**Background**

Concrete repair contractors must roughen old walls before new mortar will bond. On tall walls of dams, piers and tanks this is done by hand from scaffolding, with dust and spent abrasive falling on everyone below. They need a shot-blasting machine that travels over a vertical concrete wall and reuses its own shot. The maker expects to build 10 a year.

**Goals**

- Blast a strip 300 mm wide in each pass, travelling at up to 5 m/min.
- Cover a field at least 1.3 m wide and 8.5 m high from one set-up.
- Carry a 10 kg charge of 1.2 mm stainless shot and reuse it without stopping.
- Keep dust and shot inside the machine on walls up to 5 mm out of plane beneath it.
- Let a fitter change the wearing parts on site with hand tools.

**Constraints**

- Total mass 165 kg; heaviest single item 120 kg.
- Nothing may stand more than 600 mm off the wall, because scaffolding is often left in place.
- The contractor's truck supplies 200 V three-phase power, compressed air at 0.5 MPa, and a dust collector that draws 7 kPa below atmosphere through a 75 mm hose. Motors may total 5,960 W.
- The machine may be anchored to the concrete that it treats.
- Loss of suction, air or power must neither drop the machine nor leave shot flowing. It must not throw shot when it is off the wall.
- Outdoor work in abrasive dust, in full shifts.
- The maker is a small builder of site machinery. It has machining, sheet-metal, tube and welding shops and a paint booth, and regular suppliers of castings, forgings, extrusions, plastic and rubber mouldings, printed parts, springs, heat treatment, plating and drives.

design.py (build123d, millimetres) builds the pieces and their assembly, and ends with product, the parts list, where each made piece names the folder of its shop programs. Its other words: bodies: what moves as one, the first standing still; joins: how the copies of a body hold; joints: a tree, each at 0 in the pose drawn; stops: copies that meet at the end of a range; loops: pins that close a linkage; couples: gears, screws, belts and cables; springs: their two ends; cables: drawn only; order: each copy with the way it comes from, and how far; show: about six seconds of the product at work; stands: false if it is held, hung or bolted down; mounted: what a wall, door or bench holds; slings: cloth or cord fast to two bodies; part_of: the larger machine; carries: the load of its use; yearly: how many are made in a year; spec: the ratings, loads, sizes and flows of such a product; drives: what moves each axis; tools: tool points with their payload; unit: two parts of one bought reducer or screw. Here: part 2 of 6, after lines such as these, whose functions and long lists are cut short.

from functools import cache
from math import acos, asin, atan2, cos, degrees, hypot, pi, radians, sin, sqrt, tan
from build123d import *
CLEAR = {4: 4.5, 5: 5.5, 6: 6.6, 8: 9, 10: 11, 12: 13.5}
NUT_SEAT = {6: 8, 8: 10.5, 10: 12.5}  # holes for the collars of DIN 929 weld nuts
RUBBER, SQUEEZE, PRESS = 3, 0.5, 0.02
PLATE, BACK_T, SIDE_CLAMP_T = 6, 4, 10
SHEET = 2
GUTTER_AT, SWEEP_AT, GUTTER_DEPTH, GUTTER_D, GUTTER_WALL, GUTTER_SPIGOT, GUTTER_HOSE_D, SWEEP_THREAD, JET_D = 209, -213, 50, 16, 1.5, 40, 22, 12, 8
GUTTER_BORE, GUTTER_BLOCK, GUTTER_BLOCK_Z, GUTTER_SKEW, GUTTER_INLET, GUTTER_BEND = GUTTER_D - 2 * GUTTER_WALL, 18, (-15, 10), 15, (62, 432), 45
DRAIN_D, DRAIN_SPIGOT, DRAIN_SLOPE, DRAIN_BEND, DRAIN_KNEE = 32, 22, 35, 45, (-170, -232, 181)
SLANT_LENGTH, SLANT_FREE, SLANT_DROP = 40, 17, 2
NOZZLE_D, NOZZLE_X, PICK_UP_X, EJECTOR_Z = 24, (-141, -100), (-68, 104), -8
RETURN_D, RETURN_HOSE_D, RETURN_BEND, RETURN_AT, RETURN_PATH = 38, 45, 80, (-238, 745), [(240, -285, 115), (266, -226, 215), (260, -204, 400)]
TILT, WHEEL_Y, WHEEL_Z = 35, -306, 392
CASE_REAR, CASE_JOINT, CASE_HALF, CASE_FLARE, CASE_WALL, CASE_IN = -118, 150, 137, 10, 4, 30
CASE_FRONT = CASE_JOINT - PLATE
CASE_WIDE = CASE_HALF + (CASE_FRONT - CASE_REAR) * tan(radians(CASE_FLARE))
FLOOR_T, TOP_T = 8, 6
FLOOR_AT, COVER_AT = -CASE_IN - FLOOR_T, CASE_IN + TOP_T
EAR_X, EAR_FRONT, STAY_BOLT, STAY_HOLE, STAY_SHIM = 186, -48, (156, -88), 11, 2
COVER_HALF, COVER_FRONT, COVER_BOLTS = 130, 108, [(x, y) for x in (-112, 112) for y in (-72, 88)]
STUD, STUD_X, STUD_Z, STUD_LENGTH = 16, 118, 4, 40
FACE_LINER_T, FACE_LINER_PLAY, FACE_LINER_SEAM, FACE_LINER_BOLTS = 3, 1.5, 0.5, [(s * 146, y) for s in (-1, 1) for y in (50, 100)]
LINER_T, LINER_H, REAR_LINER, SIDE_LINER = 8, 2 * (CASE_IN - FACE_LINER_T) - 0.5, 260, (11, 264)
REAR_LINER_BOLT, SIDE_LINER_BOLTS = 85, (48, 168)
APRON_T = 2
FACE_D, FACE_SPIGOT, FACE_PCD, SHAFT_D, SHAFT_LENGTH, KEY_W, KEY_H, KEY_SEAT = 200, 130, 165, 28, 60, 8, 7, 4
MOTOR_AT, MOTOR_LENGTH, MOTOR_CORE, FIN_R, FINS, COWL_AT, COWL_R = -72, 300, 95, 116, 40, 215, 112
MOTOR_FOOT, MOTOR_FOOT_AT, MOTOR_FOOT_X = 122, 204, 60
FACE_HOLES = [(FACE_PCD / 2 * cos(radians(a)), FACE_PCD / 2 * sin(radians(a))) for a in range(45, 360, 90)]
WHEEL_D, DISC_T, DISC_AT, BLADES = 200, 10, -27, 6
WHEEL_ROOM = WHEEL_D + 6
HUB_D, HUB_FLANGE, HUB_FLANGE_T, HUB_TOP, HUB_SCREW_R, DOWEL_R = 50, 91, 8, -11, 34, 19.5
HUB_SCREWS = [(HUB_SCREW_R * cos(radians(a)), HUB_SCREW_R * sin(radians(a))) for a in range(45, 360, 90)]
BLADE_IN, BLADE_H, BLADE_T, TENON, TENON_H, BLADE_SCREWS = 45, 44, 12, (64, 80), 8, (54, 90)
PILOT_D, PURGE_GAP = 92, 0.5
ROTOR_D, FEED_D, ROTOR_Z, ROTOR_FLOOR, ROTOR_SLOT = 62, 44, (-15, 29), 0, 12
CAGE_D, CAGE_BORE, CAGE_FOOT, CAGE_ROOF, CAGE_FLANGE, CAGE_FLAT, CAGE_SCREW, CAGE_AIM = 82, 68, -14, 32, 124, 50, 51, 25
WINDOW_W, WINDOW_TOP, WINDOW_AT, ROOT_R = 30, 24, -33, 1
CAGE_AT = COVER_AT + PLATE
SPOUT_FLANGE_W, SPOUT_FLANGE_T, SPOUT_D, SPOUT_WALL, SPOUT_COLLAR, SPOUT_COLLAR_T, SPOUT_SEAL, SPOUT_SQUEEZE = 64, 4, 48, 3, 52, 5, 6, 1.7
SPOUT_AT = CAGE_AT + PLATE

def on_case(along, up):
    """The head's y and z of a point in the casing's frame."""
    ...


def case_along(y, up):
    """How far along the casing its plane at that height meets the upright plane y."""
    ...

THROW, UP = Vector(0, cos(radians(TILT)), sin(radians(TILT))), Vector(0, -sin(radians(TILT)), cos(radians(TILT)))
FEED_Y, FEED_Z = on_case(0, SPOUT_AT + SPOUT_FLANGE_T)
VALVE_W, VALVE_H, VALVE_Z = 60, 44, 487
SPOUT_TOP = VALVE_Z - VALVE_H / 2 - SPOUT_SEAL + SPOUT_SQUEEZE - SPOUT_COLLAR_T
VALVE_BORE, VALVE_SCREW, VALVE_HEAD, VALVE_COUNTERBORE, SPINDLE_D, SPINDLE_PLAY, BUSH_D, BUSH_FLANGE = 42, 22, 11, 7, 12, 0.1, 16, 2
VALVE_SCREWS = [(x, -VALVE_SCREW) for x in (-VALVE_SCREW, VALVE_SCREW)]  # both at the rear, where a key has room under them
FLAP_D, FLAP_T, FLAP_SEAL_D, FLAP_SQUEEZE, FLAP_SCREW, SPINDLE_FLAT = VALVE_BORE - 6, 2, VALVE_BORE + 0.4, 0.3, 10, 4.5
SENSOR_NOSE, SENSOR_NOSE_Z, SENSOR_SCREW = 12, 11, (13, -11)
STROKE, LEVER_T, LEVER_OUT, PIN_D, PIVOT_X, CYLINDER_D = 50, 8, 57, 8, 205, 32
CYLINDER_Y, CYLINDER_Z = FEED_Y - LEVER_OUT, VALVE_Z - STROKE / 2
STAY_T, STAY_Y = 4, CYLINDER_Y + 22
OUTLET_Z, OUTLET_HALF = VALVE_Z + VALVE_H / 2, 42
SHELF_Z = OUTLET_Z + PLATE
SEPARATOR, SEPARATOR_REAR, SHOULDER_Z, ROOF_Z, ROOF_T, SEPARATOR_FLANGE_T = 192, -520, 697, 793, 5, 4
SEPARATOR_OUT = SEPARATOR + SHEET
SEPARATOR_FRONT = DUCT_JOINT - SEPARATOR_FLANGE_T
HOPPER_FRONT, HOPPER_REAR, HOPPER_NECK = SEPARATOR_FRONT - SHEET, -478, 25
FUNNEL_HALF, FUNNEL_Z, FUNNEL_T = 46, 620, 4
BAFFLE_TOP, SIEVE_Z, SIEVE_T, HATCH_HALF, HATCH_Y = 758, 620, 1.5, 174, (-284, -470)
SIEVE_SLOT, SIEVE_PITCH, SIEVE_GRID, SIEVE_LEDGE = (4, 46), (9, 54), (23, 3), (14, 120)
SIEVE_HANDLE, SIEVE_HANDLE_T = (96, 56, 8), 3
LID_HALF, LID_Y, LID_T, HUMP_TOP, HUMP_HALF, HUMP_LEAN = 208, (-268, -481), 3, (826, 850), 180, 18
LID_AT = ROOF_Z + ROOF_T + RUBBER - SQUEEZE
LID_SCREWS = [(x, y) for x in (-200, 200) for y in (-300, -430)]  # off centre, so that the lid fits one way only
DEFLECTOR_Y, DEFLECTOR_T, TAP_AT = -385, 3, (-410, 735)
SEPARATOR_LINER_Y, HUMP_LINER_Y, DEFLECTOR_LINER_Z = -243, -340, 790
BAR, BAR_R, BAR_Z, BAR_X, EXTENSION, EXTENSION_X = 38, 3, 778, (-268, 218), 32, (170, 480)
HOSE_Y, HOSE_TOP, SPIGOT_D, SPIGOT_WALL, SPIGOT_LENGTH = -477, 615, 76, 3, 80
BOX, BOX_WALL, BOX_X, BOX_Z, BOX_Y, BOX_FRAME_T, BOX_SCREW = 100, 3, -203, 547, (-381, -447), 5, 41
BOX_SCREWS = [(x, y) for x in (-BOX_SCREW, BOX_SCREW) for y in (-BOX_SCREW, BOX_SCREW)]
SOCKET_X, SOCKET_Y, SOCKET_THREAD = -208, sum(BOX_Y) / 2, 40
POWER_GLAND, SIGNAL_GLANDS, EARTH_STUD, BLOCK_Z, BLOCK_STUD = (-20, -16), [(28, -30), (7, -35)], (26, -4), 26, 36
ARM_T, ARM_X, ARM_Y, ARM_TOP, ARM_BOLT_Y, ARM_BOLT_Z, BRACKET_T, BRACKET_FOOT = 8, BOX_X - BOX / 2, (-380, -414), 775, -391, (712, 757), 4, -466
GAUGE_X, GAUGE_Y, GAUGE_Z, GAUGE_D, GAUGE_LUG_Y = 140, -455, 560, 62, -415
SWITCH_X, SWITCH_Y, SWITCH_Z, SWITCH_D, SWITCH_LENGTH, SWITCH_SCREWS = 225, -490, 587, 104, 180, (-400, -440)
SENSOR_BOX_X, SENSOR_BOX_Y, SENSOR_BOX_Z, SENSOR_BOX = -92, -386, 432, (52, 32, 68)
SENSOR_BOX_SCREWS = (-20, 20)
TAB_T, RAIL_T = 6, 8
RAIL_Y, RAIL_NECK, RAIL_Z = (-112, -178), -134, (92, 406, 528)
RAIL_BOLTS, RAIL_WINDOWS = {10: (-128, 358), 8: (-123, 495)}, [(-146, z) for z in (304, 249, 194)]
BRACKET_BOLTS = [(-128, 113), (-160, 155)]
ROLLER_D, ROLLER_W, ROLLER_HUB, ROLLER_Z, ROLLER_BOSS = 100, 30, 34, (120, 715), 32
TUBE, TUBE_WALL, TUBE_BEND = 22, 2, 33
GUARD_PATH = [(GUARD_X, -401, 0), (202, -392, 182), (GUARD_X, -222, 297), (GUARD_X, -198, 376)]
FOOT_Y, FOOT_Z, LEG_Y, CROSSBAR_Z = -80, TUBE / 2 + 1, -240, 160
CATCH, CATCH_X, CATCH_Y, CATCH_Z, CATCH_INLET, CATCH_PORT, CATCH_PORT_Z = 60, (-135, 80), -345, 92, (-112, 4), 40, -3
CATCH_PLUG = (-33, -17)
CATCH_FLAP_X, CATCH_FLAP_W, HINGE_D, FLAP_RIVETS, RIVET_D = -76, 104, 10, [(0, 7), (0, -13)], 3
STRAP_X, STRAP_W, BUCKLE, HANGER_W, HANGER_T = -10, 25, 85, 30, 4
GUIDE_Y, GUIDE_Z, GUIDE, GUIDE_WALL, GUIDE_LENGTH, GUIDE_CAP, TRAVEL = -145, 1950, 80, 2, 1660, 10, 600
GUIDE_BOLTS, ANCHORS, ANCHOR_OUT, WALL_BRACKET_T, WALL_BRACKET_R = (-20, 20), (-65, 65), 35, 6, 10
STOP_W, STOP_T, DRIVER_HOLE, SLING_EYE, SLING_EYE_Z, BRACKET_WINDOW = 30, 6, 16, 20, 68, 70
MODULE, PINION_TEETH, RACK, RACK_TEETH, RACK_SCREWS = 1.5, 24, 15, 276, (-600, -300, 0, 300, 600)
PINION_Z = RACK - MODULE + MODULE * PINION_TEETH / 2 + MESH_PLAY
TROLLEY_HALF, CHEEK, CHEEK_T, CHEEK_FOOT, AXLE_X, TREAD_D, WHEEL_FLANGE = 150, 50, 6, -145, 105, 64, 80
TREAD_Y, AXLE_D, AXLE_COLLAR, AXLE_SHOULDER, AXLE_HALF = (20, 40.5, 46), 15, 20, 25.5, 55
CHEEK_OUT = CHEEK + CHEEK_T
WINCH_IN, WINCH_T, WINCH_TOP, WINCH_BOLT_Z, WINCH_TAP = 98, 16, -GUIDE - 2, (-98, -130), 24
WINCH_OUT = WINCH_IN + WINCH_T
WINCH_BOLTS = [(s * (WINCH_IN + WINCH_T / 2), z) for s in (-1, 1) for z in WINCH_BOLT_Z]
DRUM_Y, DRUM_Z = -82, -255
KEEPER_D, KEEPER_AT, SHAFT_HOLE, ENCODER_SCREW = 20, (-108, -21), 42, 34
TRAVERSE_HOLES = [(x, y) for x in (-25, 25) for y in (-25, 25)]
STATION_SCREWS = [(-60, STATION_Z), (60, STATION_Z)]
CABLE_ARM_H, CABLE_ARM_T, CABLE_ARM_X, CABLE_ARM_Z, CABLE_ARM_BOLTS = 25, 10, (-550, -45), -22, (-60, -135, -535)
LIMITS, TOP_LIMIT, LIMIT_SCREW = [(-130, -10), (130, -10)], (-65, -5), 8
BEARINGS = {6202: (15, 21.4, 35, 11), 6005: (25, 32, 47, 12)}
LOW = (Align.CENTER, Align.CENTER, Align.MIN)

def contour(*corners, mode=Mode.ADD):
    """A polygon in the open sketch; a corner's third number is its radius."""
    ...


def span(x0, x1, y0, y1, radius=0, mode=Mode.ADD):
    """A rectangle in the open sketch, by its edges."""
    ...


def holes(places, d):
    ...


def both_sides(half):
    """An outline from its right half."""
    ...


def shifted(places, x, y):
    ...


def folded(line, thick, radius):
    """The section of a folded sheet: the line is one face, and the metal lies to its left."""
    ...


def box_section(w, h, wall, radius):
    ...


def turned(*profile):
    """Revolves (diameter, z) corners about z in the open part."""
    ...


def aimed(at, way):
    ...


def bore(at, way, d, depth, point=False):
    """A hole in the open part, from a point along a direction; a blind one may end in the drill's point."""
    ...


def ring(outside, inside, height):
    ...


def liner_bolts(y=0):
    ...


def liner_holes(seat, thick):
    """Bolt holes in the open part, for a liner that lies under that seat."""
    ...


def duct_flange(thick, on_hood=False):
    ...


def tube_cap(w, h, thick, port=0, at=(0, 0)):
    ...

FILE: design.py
def make_gutter_ejector():
    """Shot drops in from +y. The air that the vacuum draws through the small hole blows it along z, and up the gutter hose onto the chute."""
    front, rear = GUTTER_BLOCK_Z
    with BuildPart() as block:
        with Locations((0, 0, front)):
            Box(GUTTER_BLOCK, GUTTER_BLOCK, rear - front, align=LOW)
        bore((0, 0, rear), (0, 0, -1), GUTTER_BORE, rear + GUTTER_BORE / 2)
        with Locations(aimed((0, 0, -GUTTER_BORE / 2), (0, 0, -1))):
            Cone(GUTTER_BORE / 2, 0, 0.3 * GUTTER_BORE, align=LOW, mode=Mode.SUBTRACT)
        bore((0, 0, front), (0, 0, 1), JET_D, -front)
        bore((0, GUTTER_BLOCK / 2, 0), (0, -1, 0), GUTTER_BORE - 1, GUTTER_BLOCK / 2)
    return block.part


def make_air_nozzle():
    return ring(NOZZLE_D, NOZZLE_D - 2 * SHEET, NOZZLE_X[1] - NOZZLE_X[0])


def make_pick_up_tube():
    return ring(RETURN_D, RETURN_D - 2 * SHEET, PICK_UP_X[1] - PICK_UP_X[0])


# Wheel casing

def countersink(places, z, d, depth, way=-1):
    """ISO 10642 seats in the open part."""
    with Locations(*[aimed((x, y, z), (0, 0, -way)) for x, y in places]):
        CounterSinkHole(CLEAR[d] / 2, 1.12 * d, depth, 90)


def make_casing_floor():
    with BuildPart() as floor:
        with BuildSketch():
            contour(*both_sides([(CASE_HALF, CASE_REAR, 2 * CASE_WALL), (CASE_WIDE, CASE_FRONT)]))
            holes([(0, 0)], PILOT_D)
            holes(FACE_LINER_BOLTS, CLEAR[5])
        extrude(amount=FLOOR_T)
        countersink(FACE_HOLES, FLOOR_T, 10, FLOOR_T)
    return floor.part


def flare_plane(side):
    """The outer face of the casing's side: x runs from its rear corner toward the wall, z outward."""
    c, s = cos(radians(CASE_FLARE)), sin(radians(CASE_FLARE))
    return Plane((side * CASE_HALF, CASE_REAR, 0), x_dir=(side * s, c, 0), z_dir=(side * c, -s, 0))


def make_casing_wall():
    end = flare_plane(1).from_local_coords(((CASE_FRONT - CASE_REAR) / cos(radians(CASE_FLARE)) - CASE_WALL * tan(radians(CASE_FLARE)), 0, 0))
    with BuildPart() as wall:
        extrude(folded([(-end.X, end.Y), (-CASE_HALF, CASE_REAR), (CASE_HALF, CASE_REAR), (end.X, end.Y)], CASE_WALL, CASE_WALL), CASE_IN, both=True)
        for side in (-1, 1):
            bore((side * REAR_LINER_BOLT, CASE_REAR, 0), (0, 1, 0), CLEAR[8], CASE_WALL)
            for x in SIDE_LINER_BOLTS:
                bore(flare_plane(side).from_local_coords((x, 0, 0)), -flare_plane(side).z_dir, CLEAR[8], CASE_WALL)
    return wall.part


def make_casing_top():
    waist = CASE_HALF + (EAR_FRONT - CASE_REAR) * tan(radians(CASE_FLARE))
    with BuildPart() as top:
        with BuildSketch():
            contour(*both_sides([(EAR_X, CASE_REAR, 28), (EAR_X, EAR_FRONT, 24), (waist, EAR_FRONT, 6), (CASE_WIDE, CASE_FRONT)]))
            holes([(0, 0)], WHEEL_ROOM)
            holes(FACE_LINER_BOLTS, CLEAR[5])
            holes([*COVER_BOLTS, STAY_BOLT], 6)
        extrude(amount=TOP_T)
    return top.part


@cache
def make_casing_stud():
    with BuildPart() as stud:
        Box(STUD, STUD, STUD_LENGTH, align=LOW)
    return stud.part


def make_casing_cover():
    """Of wear steel: over the wheel it is its own liner."""
    with BuildPart() as cover:
        with BuildSketch():
            span(-COVER_HALF, COVER_HALF, CASE_REAR, COVER_FRONT, 8)
            holes([(0, 0)], CAGE_D + 1.2)
            holes(COVER_BOLTS, CLEAR[6])
            holes([(-CAGE_SCREW, 0), (CAGE_SCREW, 0)], 6)
        extrude(amount=PLATE)
    return cover.part


def liner(start, end, bolts):
    with BuildPart() as plate:
        with BuildSketch():
            span(start, end, -LINER_H / 2, LINER_H / 2, 2)
            holes([(x, 0) for x in bolts], 8)
        extrude(amount=LINER_T)
    return plate.part


@cache
def make_face_liner():
    """Half of the lining of the casing's floor or top round the wheel, so that it passes the hood's mouth; the left half is the right one turned over.
    It is bolted from behind, and the edge liners lap its edges."""
    inset = (CASE_WALL + FACE_LINER_PLAY) / cos(radians(CASE_FLARE))
    half = [(CASE_HALF - inset + (y - CASE_REAR) * tan(radians(CASE_FLARE)), y, CASE_WALL) for y in (CASE_REAR + CASE_WALL + FACE_LINER_PLAY, CASE_FRONT)]
    with BuildPart() as plate:
        with BuildSketch():
            contour(*both_sides(half))
            holes([(0, 0)], WHEEL_ROOM)
            holes(FACE_LINER_BOLTS, 5)
        extrude(amount=FACE_LINER_T)
        split(bisect_by=Plane.YZ.offset(FACE_LINER_SEAM / 2))
    return plate.part


def make_rear_liner():
    """The side liners butt against its face."""
    return liner(-REAR_LINER / 2, REAR_LINER / 2, (-REAR_LINER_BOLT, REAR_LINER_BOLT))


@cache
def make_side_liner():
    return liner(*SIDE_LINER, SIDE_LINER_BOLTS)


def make_apron():
    """Rubber sheet that keeps false air out of the cover's rear joint; its origin is the cover's rear edge."""
    with BuildPart() as apron:
        extrude(Plane.YZ * folded([(0, -78), (0, 0), (56, 0)], APRON_T, APRON_T), 122, both=True)
        with BuildSketch(Plane.XY.offset(-APRON_T)):
            contour((-130, 33), (-96, 33), (-92, 38), (-58, 38), (-50, 52), (-20, 44), (16, 12), (16, -10), (130, -10), (130, 60), (-130, 60))
        extrude(amount=3 * APRON_T, mode=Mode.SUBTRACT)
        with BuildSketch(Plane.XZ.offset(-APRON_T)):
            contour((-130, -14), (-100, -14), (-106, -58), (-78, -62), (-58, -76), (-46, -52), (16, -10), (16, 10), (130, 10), (130, -90), (-130, -90))
            with Locations((-REAR_LINER_BOLT, -CAGE_AT)):
                Circle(9)
        extrude(amount=3 * APRON_T, mode=Mode.SUBTRACT)
    return apron.part


# Blast wheel. It turns anticlockwise, seen from the feed side. The turned pieces keep the casing's heights.

SPACER_ROOM, SPACER_DRAIN, SPACER_DRAIN_AT = 120, 12, -58
SPACER_PROFILE = [(FACE_SPIGOT, MOTOR_AT), (FACE_D - 2, MOTOR_AT), (FACE_D, MOTOR_AT + 1), (FACE_D, FLOOR_AT - 1), (FACE_D - 2, FLOOR_AT), (PILOT_D - 0.1, FLOOR_AT),
                  (PILOT_D - 0.1, FLOOR_AT + 1.5), (PILOT_D - 1.1, FLOOR_AT + 2), (HUB_D + 2 * PURGE_GAP, FLOOR_AT + 2), (HUB_D + 2 * PURGE_GAP, -48), (SPACER_ROOM, -48, 3),
                  (SPACER_ROOM, MOTOR_AT + 4), (FACE_SPIGOT, MOTOR_AT + 4)]


def make_motor_spacer():
    """Stands between motor and casing. Nothing rubs: the gaps round the hub and its flange are narrower than the shot, and the vacuum blows them clean with air from the drain hole."""
    with BuildPart() as spacer:
        turned(*SPACER_PROFILE)
        for x, y in FACE_HOLES:
            bore((x, y, FLOOR_AT), (0, 0, -1), CLEAR[10], FLOOR_AT - MOTOR_AT)
        bore((0, -FACE_D / 2, SPACER_DRAIN_AT), (0, 1, 0), SPACER_DRAIN, 45)
    return spacer.part


HUB_PROFILE = [(SHAFT_D + 1, MOTOR_AT), (HUB_D - 2, MOTOR_AT), (HUB_D, MOTOR_AT + 1), (HUB_D, DISC_AT - HUB_FLANGE_T, 0.6), (HUB_FLANGE, DISC_AT - HUB_FLANGE_T), (HUB_FLANGE, DISC_AT),
               (HUB_D - 0.04, DISC_AT), (HUB_D - 0.04, HUB_TOP - 0.5), (HUB_D - 1.04, HUB_TOP), (SHAFT_D, HUB_TOP), (SHAFT_D, MOTOR_AT + 0.5)]
KEYWAY_TO, DOWEL_D, DOWEL_DEPTH = 17.3, 5, 7


def make_wheel_hub():
    with BuildPart() as hub:
        turned(*HUB_PROFILE)
        with BuildSketch(Plane.XY.offset(MOTOR_AT)):
            span(0, KEYWAY_TO, -KEY_W / 2, KEY_W / 2)
        extrude(amount=HUB_TOP - MOTOR_AT, mode=Mode.SUBTRACT)
        for x, y in HUB_SCREWS:
            bore((x, y, DISC_AT), (0, 0, -1), 6, HUB_FLANGE_T)
        bore((-DOWEL_R, 0, HUB_TOP), (0, 0, -1), DOWEL_D - PRESS, DOWEL_DEPTH + 1, point=True)
    return hub.part


def blade_screw_places():
    return [(r * cos(2 * pi * k / BLADES), r * sin(2 * pi * k / BLADES)) for k in range(BLADES) for r in BLADE_SCREWS]


def make_wheel_disc():
    """Balanced with its hub and the feed rotor to ISO 21940-11 G 6.3, and always refitted the same way round."""
    with BuildPart() as disc:
        with BuildSketch():
            Circle(WHEEL_D / 2)
            holes([(0, 0)], HUB_D)
            with PolarLocations(sum(TENON) / 2, BLADES):
                Rectangle(TENON[1] - TENON[0] + 0.3, BLADE_T + 0.3, mode=Mode.SUBTRACT)
        extrude(amount=DISC_T)
        countersink(HUB_SCREWS, DISC_T, 6, DISC_T)
        countersink(blade_screw_places(), 0, 6, DISC_T, way=1)
    return disc.part


BLADE_TAP = 15


@cache
def make_blade():
    """The six of a set are matched to 0.5 g."""
    tip = WHEEL_D / 2 - 0.5
    with BuildPart() as blade:
        with BuildSketch():
            contour((BLADE_IN, 0), (TENON[0], 0), (TENON[0], -TENON_H, 1), (TENON[1], -TENON_H, 1), (TENON[1], 0), (tip, 0), (tip, BLADE_H, 2), (BLADE_IN, BLADE_H, 4))
            holes([(TENON[0] - 0.7, -0.7), (TENON[1] + 0.7, -0.7)], 2.4)
        extrude(amount=BLADE_T / 2, both=True)
        for r in BLADE_SCREWS:
            bore((r, 0, 0), (0, 1, 0), 6, BLADE_TAP, point=True)
    return blade.part


ROTOR_SLOTS, ROTOR_DOWEL = [360 * k // BLADES + 15 for k in range(BLADES // 2)], (DOWEL_D + 0.3, 6)
ROTOR_PROFILE = [(CLEAR[10], HUB_TOP), (HUB_D + 0.2, HUB_TOP, 0.6), (HUB_D + 0.2, ROTOR_Z[0]), (ROTOR_D - 1, ROTOR_Z[0]), (ROTOR_D, ROTOR_Z[0] + 0.5), (ROTOR_D, ROTOR_Z[1] - 1),
                 (ROTOR_D - 2, ROTOR_Z[1]), (FEED_D, ROTOR_Z[1]), (FEED_D, ROTOR_FLOOR - 1, ROOT_R), (CLEAR[10], ROTOR_FLOOR - 1)]


def make_feed_rotor():
    with BuildPart() as rotor:
        turned(*ROTOR_PROFILE)
        for turn in ROTOR_SLOTS:
            with BuildSketch(Plane.YZ.rotated((0, 0, turn))):
                span(-ROTOR_SLOT / 2, ROTOR_SLOT / 2, ROTOR_FLOOR, 2 * ROTOR_Z[1], ROOT_R)
            extrude(amount=ROTOR_D, both=True, mode=Mode.SUBTRACT)
        bore((-DOWEL_R, 0, HUB_TOP), (0, 0, 1), *ROTOR_DOWEL, point=True)
    return rotor.part


CAGE_PROFILE = [(CAGE_BORE, CAGE_FOOT), (CAGE_D - 2, CAGE_FOOT), (CAGE_D, CAGE_FOOT + 1), (CAGE_D, CAGE_AT, 0.6), (CAGE_FLANGE, CAGE_AT), (CAGE_FLANGE, SPOUT_AT),
    (FEED_D, SPOUT_AT), (FEED_D, CAGE_ROOF), (CAGE_BORE, CAGE_ROOF, ROOT_R)]
CAGE_SLOT, CAGE_PIN = 7, (0, -CAGE_SCREW)


def make_control_cage():
    """Its window makes the 300 mm strip. With the two screws slack, a pin in the rear hole turns it until the strip is centred."""
    with BuildPart() as cage:
        turned(*CAGE_PROFILE)
        with BuildSketch(Plane.YZ.rotated((0, 0, WINDOW_AT))):
            span(-WINDOW_W / 2, WINDOW_W / 2, 2 * CAGE_FOOT, WINDOW_TOP, ROOT_R)
        extrude(amount=CAGE_D, mode=Mode.SUBTRACT)
        with BuildSketch(Plane.XY.offset(CAGE_AT)):
            for middle in (0, 180):
                SlotArc(Edge.make_circle(CAGE_SCREW, start_angle=middle - CAGE_AIM, end_angle=middle + CAGE_AIM), CAGE_SLOT)
            with Locations(CAGE_PIN):
                Circle(CLEAR[6] / 2)
            span(-CAGE_FLANGE, CAGE_FLANGE, CAGE_FLAT, CAGE_FLANGE)  # passes under the hopper's outlet when the cage is lifted out
        extrude(amount=PLATE, mode=Mode.SUBTRACT)
    return cage.part


def make_spout_flange():
    with BuildPart() as flange:
        with BuildSketch():
            SlotOverall(CAGE_FLANGE, SPOUT_FLANGE_W)
            SlotOverall(FEED_D, SPOUT_D - 2 * SPOUT_WALL, rotation=90, mode=Mode.SUBTRACT)
            holes([(-CAGE_SCREW, 0), (CAGE_SCREW, 0)], CLEAR[6])
        extrude(amount=SPOUT_FLANGE_T)
    return flange.part


def make_feed_spout():
    with BuildPart() as spout:
        with BuildSketch(Plane.XY.offset(SPOUT_TOP - FEED_Z)):
            Circle(SPOUT_D / 2)
            Circle(SPOUT_D / 2 - SPOUT_WALL, mode=Mode.SUBTRACT)
        extrude(amount=-2 * SPOUT_D)
        split(bisect_by=Plane.XY.rotated((TILT, 0, 0)))
    return spout.part


def make_spout_collar():
    return ring(SPOUT_COLLAR, VALVE_BORE, SPOUT_COLLAR_T)


def make_spout_seal():
    """Foam, cut from 4 to 8 thick to suit the gap that the two weldments leave; it is lowered onto the spout with the valve."""
    return ring(SPOUT_COLLAR, VALVE_BORE, SPOUT_SEAL)


# Shot valve

SENSOR_TAP = 10


def make_valve_body():
    with BuildPart() as body:
        Box(VALVE_W, VALVE_W, VALVE_H)
        Hole(VALVE_BORE / 2)
        bore((0, -VALVE_W / 2, 0), (0, 1, 0), BUSH_D, VALVE_W)
        for x, y in VALVE_SCREWS:
            bore((x, y, -VALVE_H / 2), (0, 0, 1), CLEAR[6], VALVE_H)
            bore((x, y, -VALVE_H / 2), (0, 0, 1), VALVE_HEAD, VALVE_COUNTERBORE)
        bore((-VALVE_W / 2, 0, SENSOR_NOSE_Z), (1, 0, 0), SENSOR_NOSE, VALVE_W / 2)  # the flow sensor looks into the passage
        bore((-VALVE_W / 2, *SENSOR_SCREW), (1, 0, 0), 5, SENSOR_TAP, point=True)
    return body.part


BUSH_LENGTH, BUSH_PRESS = 10.4, 0.05
BUSH_PROFILE = [(SPINDLE_D, -BUSH_LENGTH), (BUSH_D - 0.6, -BUSH_LENGTH), (BUSH_D + BUSH_PRESS, 0.5 - BUSH_LENGTH), (BUSH_D + BUSH_PRESS, 0), (22, 0), (22, BUSH_FLANGE),
    (SPINDLE_D, BUSH_FLANGE)]


@cache
def make_valve_bush():
    """Its inner end follows the passage, so that no shot gets round the butterfly."""
    with BuildPart() as bush:
        turned(*BUSH_PROFILE)
        bore((0, BUSH_D / 2, -VALVE_W / 2), (0, -1, 0), VALVE_BORE, BUSH_D)
    return bush.part


SPINDLE_Z, SPINDLE_TAP = (-VALVE_W / 2 - 4, LEVER_OUT + LEVER_T / 2 - 0.5), 15
SPINDLE_PROFILE = [(0, SPINDLE_Z[0]), (SPINDLE_D - SPINDLE_PLAY - 1, SPINDLE_Z[0]), (SPINDLE_D - SPINDLE_PLAY, SPINDLE_Z[0] + 0.5), (SPINDLE_D - SPINDLE_PLAY, SPINDLE_Z[1] - 0.5),
    (SPINDLE_D - SPINDLE_PLAY - 1, SPINDLE_Z[1]), (0, SPINDLE_Z[1])]


def make_valve_spindle():
    """Along z, with the flats for butterfly and lever facing +y."""
    with BuildPart() as spindle:
        turned(*SPINDLE_PROFILE)
        with BuildSketch(Plane.YZ):
            span(-FLAP_T / 2, SPINDLE_D, -VALVE_BORE / 2, VALVE_BORE / 2)
            span(SPINDLE_FLAT, SPINDLE_D, LEVER_OUT - LEVER_T / 2, LEVER_OUT + LEVER_T)
        extrude(amount=SPINDLE_D, both=True, mode=Mode.SUBTRACT)
        for z in (-FLAP_SCREW, FLAP_SCREW):
            bore((0, 0, z), (0, -1, 0), 4, SPINDLE_D)
        bore((0, 0, SPINDLE_Z[1]), (0, 0, -1), 5, SPINDLE_TAP, point=True)
    return spindle.part


def valve_disc(d):
    with BuildPart() as disc:
        with BuildSketch():
            Circle(d / 2)
            holes([(0, -FLAP_SCREW), (0, FLAP_SCREW)], CLEAR[4])
        extrude(amount=FLAP_T / 2, both=True)
    return disc.part


def make_butterfly():
    """It stays 3 mm off the passage, so that no grain can wedge."""
    return valve_disc(FLAP_D)


def make_butterfly_seal():
    """Its rubber rim shuts the passage, and gives way to a grain."""
    return valve_disc(FLAP_SEAL_D)


def make_valve_lever():
    pin = (-STROKE / 2, -STROKE / 2)
    with BuildPart() as lever:
        with BuildSketch():
            SlotCenterPoint((pin[0] / 2, pin[1] / 2), (0, 0), 17)
            Circle(13)
            holes([pin], PIN_D)
            with BuildSketch(mode=Mode.SUBTRACT):
                Circle(SPINDLE_D / 2 + 0.1)
                span(-SPINDLE_D, SPINDLE_D, SPINDLE_FLAT + 0.1, SPINDLE_D, mode=Mode.SUBTRACT)
        extrude(amount=LEVER_T / 2, both=True)
    return lever.part


def make_outlet_plate():
    """The hopper's outlet, which runs out to the right as the instruments' shelf."""
    front, rear = FEED_Y + OUTLET_HALF, FEED_Y - OUTLET_HALF
    with BuildPart() as plate:
        with BuildSketch():
            contour((-OUTLET_HALF, front, 6), (OUTLET_HALF, front, 6), (110, STAY_Y + 12, 10), (SWITCH_X + 24, STAY_Y + 12, 8), (SWITCH_X + 24, GAUGE_Y, 8), (105, GAUGE_Y, 8),
                (OUTLET_HALF, rear, 10), (-OUTLET_HALF, rear, 6))
            holes([(0, FEED_Y)], VALVE_BORE)
            holes([(x, FEED_Y + y) for x, y in VALVE_SCREWS], 6)
            holes([(SWITCH_X, y) for y in SWITCH_SCREWS], CLEAR[6])
        extrude(amount=PLATE)
    return plate.part


def make_shelf_stay():
    """Carries the cylinder's pivot, and stands on the casing's right ear; its wide hole and its shim take up what the weldments stray."""
    sole = COVER_AT + STAY_SHIM
    knee = on_case(case_along(STAY_Y, sole), sole)
    left, right = STAY_BOLT[0] - 16, STAY_BOLT[0] + 16
    with BuildPart() as stay:
        extrude(Plane.YZ.offset(left) * folded([on_case(STAY_BOLT[1] - 16, sole), knee, (STAY_Y, OUTLET_Z)], STAY_T, STAY_T), right - left)
        with BuildSketch(Plane.XZ.offset(-STAY_Y)):
            contour((right, OUTLET_Z), (right, CYLINDER_Z - 32), (PIVOT_X + 14, CYLINDER_Z - 32, 6), (PIVOT_X + 14, OUTLET_Z))
            holes([(PIVOT_X, CYLINDER_Z)], 6)
        extrude(amount=STAY_T)
        bore((STAY_BOLT[0], *on_case(STAY_BOLT[1], sole - 1)), UP, STAY_HOLE, 2 * STAY_T)
    return stay.part


def make_stay_shim():
    """Cut from 0.5 to 4 thick to suit the gap, and slid in from the rear."""
    with BuildPart() as shim:
        with BuildSketch():
            span(-15, 15, -24, 12, 3)
            with Locations((0, 10)):
                SlotCenterToCenter(20, CLEAR[6], rotation=90, mode=Mode.SUBTRACT)
        extrude(amount=STAY_SHIM)
    return shim.part


def make_gauge_lug():
    with BuildPart() as lug:
        with BuildSketch():
            contour((-16, SHELF_Z - GAUGE_Z), (16, SHELF_Z - GAUGE_Z), (16, 16, 10), (-16, 16, 10))
            holes([(0, 0)], 13.6)
        extrude(amount=STAY_T)
    return lug.part


SENSOR_POST_T = 6


def make_sensor_post():
    foot = on_case(case_along(SENSOR_BOX_Y + SENSOR_POST_T, CAGE_AT), CAGE_AT)[1] - SENSOR_BOX_Z
    with BuildPart() as post:
        with BuildSketch():
            contour((-6, foot), (24, foot), (24, 30, 4), (-6, 30, 4))
            holes([(8, z) for z in SENSOR_BOX_SCREWS], 4)
        extrude(amount=SENSOR_POST_T)
    return post.part


# Separator

def make_separator_flange():
    return duct_flange(SEPARATOR_FLANGE_T)


def separator_side(ports):
    rear, notch = SEPARATOR_REAR + SHEET, SEPARATOR_REAR + BAR
    with BuildPart() as side:
        with BuildSketch():
            contour((SEPARATOR_FRONT, SHOULDER_Z), (SEPARATOR_FRONT, ROOF_Z), (notch, ROOF_Z), (notch, BAR_Z), (rear, BAR_Z), (rear, SHOULDER_Z))
            if ports:
                holes([TAP_AT], 12.5)
                holes([RETURN_AT], RETURN_D - SHEET)
        extrude(amount=SHEET)
    return side.part


def make_separator_left():
    return separator_side(False)


def make_separator_right():
    return separator_side(True)


def make_separator_back():
    with BuildPart() as back:
        with BuildSketch():
            contour(*both_sides([(FUNNEL_HALF + 1, FUNNEL_Z - FUNNEL_T), (SEPARATOR_OUT, SHOULDER_Z - 3.5), (SEPARATOR_OUT, BAR_Z)]))
        extrude(amount=SHEET)
    return back.part


def hatch_frame(thick, d, front=None):
    half = [(LID_HALF, LID_Y[1], 4), (LID_HALF, LID_Y[0], 6)]
    if front:
        half = [(LID_HALF, SEPARATOR_REAR + BAR, 4), half[1], (SEPARATOR_OUT, LID_Y[0], 3), (SEPARATOR_OUT, front)]
    with BuildPart() as frame:
        with BuildSketch():
            contour(*both_sides(half))
            span(-HATCH_HALF, HATCH_HALF, *HATCH_Y, 5, Mode.SUBTRACT)
            holes(LID_SCREWS, d)
            if front:
                holes(liner_bolts(SEPARATOR_LINER_Y), CLEAR[5])
        extrude(amount=thick)
    return frame.part


def make_separator_roof():
    return hatch_frame(ROOF_T, 5, SEPARATOR_FRONT)


def make_lid_gasket():
    return hatch_frame(RUBBER, CLEAR[5])


def make_lid_flange():
    return hatch_frame(LID_T, CLEAR[5])


def hump_line():
    """The inner face of the lid's hump, from its rear foot to its front foot."""
    foot, rear, front = LID_AT + LID_T, HATCH_Y[1] - 3, HATCH_Y[0] + 3
    return [(rear, foot), (rear, HUMP_TOP[0]), (front - (HUMP_TOP[1] - foot) * tan(radians(HUMP_LEAN)), HUMP_TOP[1]), (front, foot)]


def under_hump(y):
    """The inner face of the lid's top, at that distance from the wall."""
    _, (rear, low), (crest, high), _ = hump_line()
    return Plane((0, y, low + (high - low) * (y - rear) / (crest - rear)), x_dir=(1, 0, 0), z_dir=(0, low - high, crest - rear))


SEPARATOR_SEAT = Plane((0, SEPARATOR_LINER_Y, ROOF_Z), x_dir=(1, 0, 0), z_dir=(0, 0, 1))
DEFLECTOR_SEAT = Plane((0, DEFLECTOR_Y + DEFLECTOR_T, DEFLECTOR_LINER_Z), x_dir=(1, 0, 0), z_dir=(0, -1, 0))


def make_lid_hump():
    with BuildPart() as hump:
        extrude(Plane.YZ * folded(hump_line(), SHEET, 3 * SHEET), HUMP_HALF - SHEET, both=True)
        liner_holes(under_hump(HUMP_LINER_Y), SHEET)
    return hump.part


@cache
def make_lid_end():
    (rear, foot), (_, low), (crest, high), (front, _) = hump_line()
    with BuildPart() as end:
        with BuildSketch():
            contour((rear - SHEET, foot), (rear - SHEET, low + 1.7, 4 * SHEET), (crest + 1.4, high + 2.2, 4 * SHEET), (front + 2.1, foot))
        extrude(amount=SHEET)
    return end.part


def make_deflector():
    """Stops the rebound and spills it forward through the draught; it comes out with the lid."""
    line = [(DEFLECTOR_Y, under_hump(DEFLECTOR_Y).origin.Z), (DEFLECTOR_Y, 742), (DEFLECTOR_Y + 35, 712)]
    with BuildPart() as deflector:
        extrude(Plane.YZ * folded(line, DEFLECTOR_T, DEFLECTOR_T), HATCH_HALF - 6, both=True)
        liner_holes(DEFLECTOR_SEAT, DEFLECTOR_T)
    return deflector.part


LEDGE_AT, LEDGE_SLOPE, LEDGE_LENGTH = 709, 28, 56


def make_inlet_ledge():
    with BuildPart() as ledge:
        with BuildSketch():
            contour(*both_sides([(HATCH_HALF, -LEDGE_LENGTH, 3), (SEPARATOR - 3, 0)]))
        extrude(amount=SHEET)
    return ledge.part


def make_baffle():
    with BuildPart() as baffle:
        with BuildSketch():
            span(-SEPARATOR, SEPARATOR, SHOULDER_Z, BAFFLE_TOP)
        extrude(amount=SHEET)
    return baffle.part


def hopper_at(z):
    """Half width, front and rear of the hopper's inside at that height."""
    share = (z - SHELF_Z) / (SHOULDER_Z - SHELF_Z)
    return [a + (b - a) * share for a, b in ((HOPPER_NECK, SEPARATOR), (FEED_Y + HOPPER_NECK, HOPPER_FRONT), (FEED_Y - HOPPER_NECK, HOPPER_REAR))]


def hopper_face(name):
    """One inner face of the hopper: its plane, with z outward, and its corners in that plane."""
    k = ("right", "front", "rear").index(name)
    foot = SHELF_Z + SHEET * abs(sin(atan2(hopper_at(SHOULDER_Z)[k] - hopper_at(SHELF_Z)[k], SHOULDER_Z - SHELF_Z)))
    (w0, f0, r0), (w1, f1, r1) = hopper_at(foot), hopper_at(SHOULDER_Z)
    corners = {"rear": [(-w0, r0), (w0, r0), (w1, r1), (-w1, r1)], "front": [(w0, f0), (-w0, f0), (-w1, f1), (w1, f1)], "right": [(w0, r0), (w0, f0), (w1, f1), (w1, r1)]}[name]
    a, b, c, d = [Vector(*p, z) for p, z in zip(corners, (foot, foot, SHOULDER_Z, SHOULDER_Z))]
    plane = Plane(a, x_dir=b - a, z_dir=(b - a).cross(d - a))
    return plane, [tuple(plane.to_local_coords(p))[:2] for p in (a, b, c, d)]


def hopper_panel(name):
    with BuildPart() as panel:
        with BuildSketch():
            contour(*hopper_face(name)[1])
        extrude(amount=SHEET)
    return panel.part


def make_hopper_rear():
    return hopper_panel("rear")


def make_hopper_front():
    return hopper_panel("front")


@cache
def make_hopper_side():
    return hopper_panel("right")


def make_dust_funnel():
    skin = SHEET * hypot(1, (FEED_Y - HOPPER_NECK - HOPPER_REAR) / (SHOULDER_Z - SHELF_Z)) + 0.4
    low, high = hopper_at(FUNNEL_Z)[2] - skin, HOPPER_REAR - skin
    with BuildPart() as funnel:
        line = [(SEPARATOR, SHOULDER_Z), (FUNNEL_HALF, FUNNEL_Z), (-FUNNEL_HALF, FUNNEL_Z), (-SEPARATOR, SHOULDER_Z)]
        extrude(Plane.XZ.offset(-low) * folded(line, FUNNEL_T, FUNNEL_T), low - SEPARATOR_REAR - SHEET)
        for s in (-1, 1):
            slope = Vector(s * (SEPARATOR - FUNNEL_HALF), 0, SHOULDER_Z - FUNNEL_Z)
            with BuildSketch(Plane((s * FUNNEL_HALF, 0, FUNNEL_Z), x_dir=slope, z_dir=slope.cross(Vector(0, 1, 0)))):
                contour((1.5, low), (slope.length + 3, high - 0.7), (slope.length + 3, low))
            extrude(amount=2 * FUNNEL_T, both=True, mode=Mode.SUBTRACT)
        bore((0, HOSE_Y, FUNNEL_Z + 1), (0, 0, -1), SPIGOT_D - 2 * SPIGOT_WALL, 2 * FUNNEL_T)
    return funnel.part


def make_hose_spigot():
    return ring(SPIGOT_D, SPIGOT_D - 2 * SPIGOT_WALL, SPIGOT_LENGTH)


def make_sieve():
    """Holds back chips of concrete; 1.2 mm shot runs through."""
    half, front, rear = hopper_at(SIEVE_Z)
    with BuildPart() as sieve:
        with BuildSketch():
            RectangleRounded(2 * half - 2, front - rear - 2, 3)
            with GridLocations(*SIEVE_PITCH, *SIEVE_GRID):
                Rectangle(*SIEVE_SLOT, mode=Mode.SUBTRACT)
        extrude(amount=SIEVE_T)
    return sieve.part


def make_sieve_handle():
    wide, high, band = SIEVE_HANDLE
    with BuildPart() as handle:
        with BuildSketch():
            contour(*both_sides([(wide / 2, 0), (wide / 2, high, 2 * band)]))
            contour(*both_sides([(wide / 2 - band, 0), (wide / 2 - band, high - band, band)]), mode=Mode.SUBTRACT)
        extrude(amount=SIEVE_HANDLE_T / 2, both=True)
    return handle.part


@cache
def make_sieve_ledge():
    with BuildPart() as ledge:
        with BuildSketch():
            RectangleRounded(*SIEVE_LEDGE, 2)
        extrude(amount=SHEET)
    return ledge.part


def square_tube(size, ends):
    with BuildPart() as tube:
        extrude(Plane.YZ.offset(ends[0]) * box_section(size, size, SHEET, BAR_R), ends[1] - ends[0])
    return tube.part


def make_top_bar():
    return square_tube(BAR, BAR_X)


def make_bar_extension():
    return square_tube(EXTENSION, EXTENSION_X)

# Junction box

def make_box_bracket():
    line = [(-SEPARATOR_OUT, BRACKET_FOOT), (-SEPARATOR_OUT, ARM_Y[1] + BRACKET_T), (ARM_X + BRACKET_T, ARM_Y[1] + BRACKET_T), (ARM_X + BRACKET_T, ARM_Y[0])]
    with BuildPart() as bracket:
        extrude(Plane.XY.offset(SHOULDER_Z + 1) * folded(line, BRACKET_T, BRACKET_T), ARM_TOP - SHOULDER_Z - 1)
        for z in ARM_BOLT_Z:
            bore((ARM_X, ARM_BOLT_Y, z), (1, 0, 0), CLEAR[6], BRACKET_T)
            bore((-SEPARATOR_OUT, BRACKET_FOOT + 24, z), (-1, 0, 0), 5, BRACKET_T)  # plug welds
    return bracket.part


def make_box_arm():
    with BuildPart() as arm:
        with BuildSketch():
            span(*ARM_Y, BOX_Z - BOX / 2, ARM_TOP, 2)
            holes([(ARM_BOLT_Y, z) for z in ARM_BOLT_Z], CLEAR[6])
        extrude(amount=ARM_T)
    return arm.part


def make_box_shell():
    with BuildPart() as shell:
        extrude(box_section(BOX, BOX, BOX_WALL, 2 * BOX_WALL), BOX_Y[0] - BOX_Y[1])
        bore((SOCKET_X - BOX_X, -BOX / 2, BOX_Y[0] - SOCKET_Y), (0, 1, 0), SOCKET_THREAD + 1, 2 * BOX_WALL)
    return shell.part


def make_box_back():
    with BuildPart() as back:
        with BuildSketch():
            RectangleRounded(BOX, BOX, 2 * BOX_WALL)
            holes([POWER_GLAND], 25.5)
            holes(SIGNAL_GLANDS, 12.5)
        extrude(amount=BOX_WALL)
    return back.part


def box_frame(thick, d, window=True):
    with BuildPart() as frame:
        with BuildSketch():
            RectangleRounded(BOX, BOX + 6, 3)
            if window:
                contour(*both_sides([(31, -44, 3), (43, -31, 3), (43, 31, 3), (31, 44, 3)]), mode=Mode.SUBTRACT)
            holes(BOX_SCREWS, d)
        extrude(amount=thick)
    return frame.part


def make_box_frame():
    return box_frame(BOX_FRAME_T, 5)


def make_box_gasket():
    return box_frame(RUBBER, CLEAR[5])


def make_box_lid():
    return box_frame(SHEET, CLEAR[5], window=False)


# Rails and guard

@cache
def make_side_rail():
    (front, rear), (low, step, top) = RAIL_Y, RAIL_Z
    with BuildPart() as rail:
        with BuildSketch():
            contour((front, low, 3), (front, top, 3), (RAIL_NECK, top, 3), (RAIL_NECK, step, 4), (rear, step, 3), (rear, low, 3))
            holes(RAIL_WINDOWS, 22)
            for d, at in RAIL_BOLTS.items():
                holes([at], CLEAR[d])
            holes(BRACKET_BOLTS, CLEAR[10])
        extrude(amount=RAIL_T)
    return rail.part


@cache
def make_roller_bracket():
    nose = -ROLLER_D / 2 + 15
    with BuildPart() as bracket:
        with BuildSketch():
            contour((-212, 178, 5), (-212, 96, 6), (-164, 84, 6), (-108, 88, 10), (nose, ROLLER_Z[0] - 11, 8), (nose, ROLLER_Z[0] + 11, 8), (-120, 178, 10))
            holes(BRACKET_BOLTS, CLEAR[10])
        extrude(amount=PLATE)
    return bracket.part


BOSS_PROFILE = [(10, 0), (20, 0), (22, 1), (22, ROLLER_BOSS - 1), (20, ROLLER_BOSS), (10, ROLLER_BOSS)]


@cache
def make_roller_boss():
    with BuildPart() as boss:
        turned(*BOSS_PROFILE)
    return boss.part


@cache
def make_guard_tab():
    top = GUARD_PATH[-1]
    with BuildPart() as tab:
        with BuildSketch():
            contour((RAIL_Y[0], 340, 3), (RAIL_Y[0], top[2] + 2, 3), (top[1] - 14, top[2] + 2, 4), (top[1] - 24, 340, 4))
            holes([RAIL_BOLTS[10]], CLEAR[10])
        extrude(amount=TAB_T)
    return tab.part


@cache
def make_rail_spacer():
    z = RAIL_BOLTS[8][1]
    with BuildPart() as spacer:
        with BuildSketch():
            span(RAIL_Y[0], RAIL_NECK, z - 15, z + 15, 3)
            holes([RAIL_BOLTS[8]], CLEAR[8])
        extrude(amount=TAB_T)
    return spacer.part


@cache
def make_leg_tab():
    y, z = BRACKET_BOLTS[1]
    with BuildPart() as tab:
        with BuildSketch():
            contour((LEG_Y + 6, z - 15), (y + 15, z - 15, 4), (y + 15, z + 15, 4), (LEG_Y + 6, z + 15))
            holes([(y, z)], CLEAR[10])
        extrude(amount=TAB_T)
    return tab.part


def guard_points(side):
    return [Vector(side * x, y, z) for x, y, z in GUARD_PATH]


def on_leg(side, z):
    foot, knee = guard_points(side)[:2]
    return foot + (knee - foot) * z / knee.Z


def guard_bow(side):
    points = guard_points(side)
    with BuildPart() as bow:
        with BuildLine() as path:
            FilletPolyline(*points, radius=TUBE_BEND)
        with BuildSketch(Plane(points[0], z_dir=points[1] - points[0])):
            Circle(TUBE / 2)
            Circle(TUBE / 2 - TUBE_WALL, mode=Mode.SUBTRACT)
        sweep(path=path.line)
    return bow.part


def make_left_guard_bow():
    return guard_bow(-1)


def make_right_guard_bow():
    return guard_bow(1)


NOTCH_D, NOTCH_SHORT = 22.5, 4


def tube_ends(length, notches):
    ends = [0, length]
    for z, way in notches:
        slant = abs(Vector(way).normalized().Z)
        ends[z > 0] += (NOTCH_SHORT - TUBE / 2 * slant / 2) * (-1 if z else 1)
    return ends


def notch_centre(z):
    return Vector(0, 0, z + (NOTCH_D - TUBE) / 2 * (1 if z else -1))


def notched_tube(length, notches):
    """A guard tube along z from 0 to length, measured between the axes that it meets; each notch is (z, that axis)."""
    ends = tube_ends(length, notches)
    with BuildPart() as tube:
        with BuildSketch(Plane.XY.offset(ends[0])):
            Circle(TUBE / 2)
            Circle(TUBE / 2 - TUBE_WALL, mode=Mode.SUBTRACT)
        extrude(amount=ends[1] - ends[0])
        for z, way in notches:
            with Locations(aimed(notch_centre(z), way)):
                Cylinder(NOTCH_D / 2, 4 * TUBE, mode=Mode.SUBTRACT)
    return tube.part


def foot_plane(side):
    """From the rear leg toward the wall, with x along the leg."""
    foot, knee = guard_points(side)[:2]
    return Plane(on_leg(side, FOOT_Z), x_dir=(knee.X - foot.X, 0, knee.Z), z_dir=(0, 1, 0))


def foot_notches():
    foot, knee = guard_points(1)[:2]
    return FOOT_Y - on_leg(1, FOOT_Z).Y, [(0, (hypot(knee.X - foot.X, knee.Z), 0, knee.Y - foot.Y))]


@cache
def make_guard_foot():
    return notched_tube(*foot_notches())


def front_leg(side):
    """Foot of the front leg, its length and its notches."""
    knee, hip = guard_points(side)[1:3]
    top = knee + (hip - knee) * (LEG_Y - knee.Y) / (hip.Y - knee.Y)
    foot = Vector(on_leg(side, FOOT_Z).X, LEG_Y, FOOT_Z)
    plane = Plane(foot, x_dir=(0, 1, 0), z_dir=top - foot)
    return plane, (top - foot).length, [(0, (1, 0, 0)), ((top - foot).length, tuple(plane.to_local_coords(foot + hip - knee)))]


def make_left_guard_leg():
    return notched_tube(*front_leg(-1)[1:])


def make_right_guard_leg():
    return notched_tube(*front_leg(1)[1:])


def crossbar():
    start, end = on_leg(-1, CROSSBAR_Z), on_leg(1, CROSSBAR_Z)
    plane = Plane(start, x_dir=(0, 0, 1), z_dir=(1, 0, 0))
    ways = [tuple(plane.to_local_coords(start + guard_points(s)[1] - guard_points(s)[0])) for s in (-1, 1)]
    return plane, end.X - start.X, [(0, ways[0]), (end.X - start.X, ways[1])]


def make_guard_crossbar():
    return notched_tube(*crossbar()[1:])


# Catch box

def make_catch_box():
    with BuildPart() as box:
        extrude(Plane.YZ.offset(CATCH_X[0] + SHEET) * box_section(CATCH, CATCH, SHEET, 2 * SHEET), CATCH_X[1] - CATCH_X[0] - 2 * SHEET)
        bore((CATCH_INLET[0], CATCH / 2, CATCH_INLET[1] - SLANT_DROP), (0, -1, 0), DRAIN_D - SHEET, 2 * SHEET)
        bore((CATCH_FLAP_X, -CATCH / 2, CATCH_PORT_Z), (0, 1, 0), CATCH_PORT, 2 * SHEET)
        bore((*CATCH_PLUG, -CATCH / 2), (0, 0, 1), NUT_SEAT[8], 2 * SHEET)
    return box.part


def make_catch_cap():
    return tube_cap(CATCH, CATCH, SHEET, NOZZLE_D + 0.4, (0, EJECTOR_Z))


def make_return_cap():
    return tube_cap(CATCH, CATCH, SHEET, RETURN_D + 0.4, (0, EJECTOR_Z))


def make_catch_flap():
    """A magnetic pad seals it and keeps it shut; it is lifted by hand to clear chips from the nozzle."""
    with BuildPart() as flap:
        with BuildSketch():
            RectangleRounded(CATCH_FLAP_W, CATCH - 4, 3)
            holes(FLAP_RIVETS, RIVET_D + 0.1)
        extrude(amount=SHEET)
    return flap.part


@cache
def make_catch_hanger():
    top = CATCH_Z + CATCH / 2
    (y0, z0), (y1, z1) = on_case(-MOTOR_FOOT, MOTOR_AT - MOTOR_FOOT_AT), on_case(-MOTOR_FOOT, MOTOR_AT - MOTOR_FOOT_AT - 14)
    knee = y0 + (y1 - y0) * (top + HANGER_T - z0) / (z1 - z0)
    with BuildPart() as hanger:
        extrude(Plane.YZ * folded([(y1, z1), (knee, top + HANGER_T), (CATCH_Y - 2, top + HANGER_T)], HANGER_T, HANGER_T), HANGER_W / 2, both=True)
        bore((0, y0, z0), -THROW, CLEAR[8], HANGER_T)
    return hanger.part


# Guide, trolley and winch

STOP_X = TRAVEL + TROLLEY_HALF + STOP_W / 2


def make_guide():
    with BuildPart() as guide:
        extrude(Plane.YZ * box_section(GUIDE, GUIDE, GUIDE_WALL, 2 * GUIDE_WALL), GUIDE_LENGTH / 2, both=True)
        for x in RACK_SCREWS:
            bore((x, 0, GUIDE / 2), (0, 0, -1), CLEAR[5], 2 * GUIDE_WALL)
            bore((x, 0, -GUIDE / 2), (0, 0, 1), DRIVER_HOLE, 2 * GUIDE_WALL)
    return guide.part


@cache
def make_guide_cap():
    """The hoist is slung by the eyes of the two caps while it is anchored."""
    with BuildPart() as cap:
        with BuildSketch():
            RectangleRounded(GUIDE, GUIDE, 2 * GUIDE_WALL)
            span(-SLING_EYE, SLING_EYE, 0, SLING_EYE_Z + SLING_EYE, SLING_EYE - 1)
            holes([(0, SLING_EYE_Z)], SLING_EYE)
            holes([(0, z) for z in GUIDE_BOLTS], 10)
        extrude(amount=GUIDE_CAP)
    return cap.part


@cache
def make_wall_bracket():
    wall, half = -GUIDE_Y, ANCHORS[1] + 22
    with BuildPart() as bracket:
        extrude(folded([(ANCHOR_OUT + 24, wall), (0, wall), (0, -GUIDE / 2)], WALL_BRACKET_T, WALL_BRACKET_R), half, both=True)
        with BuildSketch(Plane.YZ):
            for s in (-1, 1):
                contour((-GUIDE / 2, s * GUIDE / 2), (wall - 40, s * half), (-GUIDE / 2, s * half))
        extrude(amount=WALL_BRACKET_T, mode=Mode.SUBTRACT)
        for z in GUIDE_BOLTS:
            bore((0, 0, z), (1, 0, 0), CLEAR[10], WALL_BRACKET_T)
        bore((0, wall / 2, 0), (1, 0, 0), BRACKET_WINDOW, WALL_BRACKET_T)
        for z in ANCHORS:
            bore((ANCHOR_OUT, wall, z), (0, -1, 0), CLEAR[12], WALL_BRACKET_T)
    return bracket.part


@cache
def make_end_stop():
    with BuildPart() as stop:
        with BuildSketch():
            RectangleRounded(STOP_W, 2 * CHEEK_OUT + 40, 3)
        extrude(amount=STOP_T)
    return stop.part


def trolley_cheek(rear):
    with BuildPart() as cheek:
        with BuildSketch():
            contour(*both_sides([(WINCH_OUT + 16, CHEEK_FOOT, 16), (TROLLEY_HALF, -60, 30), (TROLLEY_HALF, 72, 16)]))
            holes([(-AXLE_X, TREAD_D / 2), (AXLE_X, TREAD_D / 2)], AXLE_D)
            holes(WINCH_BOLTS, CLEAR[8])
            if rear:
                holes([(0, PINION_Z)], 30)
                holes([*shifted(TRAVERSE_HOLES, 0, PINION_Z), *STATION_SCREWS], CLEAR[5])
                holes([(x, CABLE_ARM_Z) for x in CABLE_ARM_BOLTS[:2]], CLEAR[6])
            else:
                holes([(x, z + s * LIMIT_SCREW) for x, z in LIMITS for s in (-1, 1)], 4)
        extrude(amount=CHEEK_T)
    return cheek.part


def make_rear_cheek():
    return trolley_cheek(True)


def make_front_cheek():
    return trolley_cheek(False)


def make_cable_arm():
    """Carries the hoist's lead 600 mm to the left of the wire, so that it hangs beside the head's lane wherever the trolley stands."""
    with BuildPart() as arm:
        with BuildSketch():
            span(*CABLE_ARM_X, -CABLE_ARM_H / 2, CABLE_ARM_H / 2)
            holes([(x, 0) for x in CABLE_ARM_BOLTS], CLEAR[6])
        extrude(amount=CABLE_ARM_T)
    return arm.part


END_TAP = 22
AXLE_HALF_PROFILE = [(AXLE_COLLAR, AXLE_SHOULDER), (AXLE_D + PRESS / 2, AXLE_SHOULDER), (AXLE_D + PRESS / 2, AXLE_SHOULDER + 12), (AXLE_D - 0.06, AXLE_SHOULDER + 13),
    (AXLE_D - 0.06, AXLE_HALF - 0.5), (AXLE_D - 1.06, AXLE_HALF), (0, AXLE_HALF)]
KEEPER_HALF_PROFILE = [(KEEPER_D, WINCH_IN - 0.5), (KEEPER_D - 1, WINCH_IN), (0, WINCH_IN)]


def both_ends(half):
    return [*half, *[(d, -z) for d, z in reversed(half)]]


def two_ended(half):
    """A pin whose two ends are alike, each tapped M8."""
    with BuildPart() as pin:
        turned(*both_ends(half))
        for s in (-1, 1):
            bore((0, 0, s * half[-1][1]), (0, 0, -s), 8, END_TAP, point=True)
    return pin.part


@cache
def make_trolley_axle():
    return two_ended(AXLE_HALF_PROFILE)


def make_keeper():
    """Ties the winch plates, and passes 2 mm under the drum's flanges, so that slack wire can't jump them."""
    return two_ended(KEEPER_HALF_PROFILE)


SLEEVE_BORE, SLEEVE_LENGTH = AXLE_D + 0.2, CHEEK - AXLE_SHOULDER - BEARINGS[6202][3]
SLEEVE_PROFILE = [(SLEEVE_BORE, 0), (AXLE_COLLAR, 0), (AXLE_COLLAR, SLEEVE_LENGTH), (SLEEVE_BORE, SLEEVE_LENGTH)]


@cache
def make_axle_sleeve():
    with BuildPart() as sleeve:
        turned(*SLEEVE_PROFILE)
    return sleeve.part


WHEEL_SEAT = BEARINGS[6202][2] - PRESS
TROLLEY_WHEEL_PROFILE = [(30, TREAD_Y[0]), (TREAD_D - 2, TREAD_Y[0]), (TREAD_D, TREAD_Y[0] + 1), (TREAD_D, TREAD_Y[1]), (WHEEL_FLANGE, TREAD_Y[1] + 1),
                         (WHEEL_FLANGE, TREAD_Y[2] - 1), (WHEEL_FLANGE - 2, TREAD_Y[2]), (WHEEL_SEAT + 2, TREAD_Y[2]), (WHEEL_SEAT, TREAD_Y[2] - 1),
                         (WHEEL_SEAT, AXLE_SHOULDER), (30, AXLE_SHOULDER)]


@cache
def make_trolley_wheel():
    with BuildPart() as wheel:
        turned(*TROLLEY_WHEEL_PROFILE)
    return wheel.part


BEARING_SEAT, SEAT_DEPTH, SEAT_LEAD, SMALL_TAP = BEARINGS[6005][2] - PRESS, BEARINGS[6005][3], 0.5, 12
NECK_EDGES = (-DRUM_Y - CHEEK, -DRUM_Y + CHEEK)
NECK_TAPS = [((z - DRUM_Z, y), way) for y, way in zip(NECK_EDGES, (1, -1)) for z in WINCH_BOLT_Z]
SMALL_TAPS = [*[(s * ENCODER_SCREW, 0) for s in (-1, 1)], *shifted([(s * LIMIT_SCREW, 0) for s in (-1, 1)], *TOP_LIMIT)]
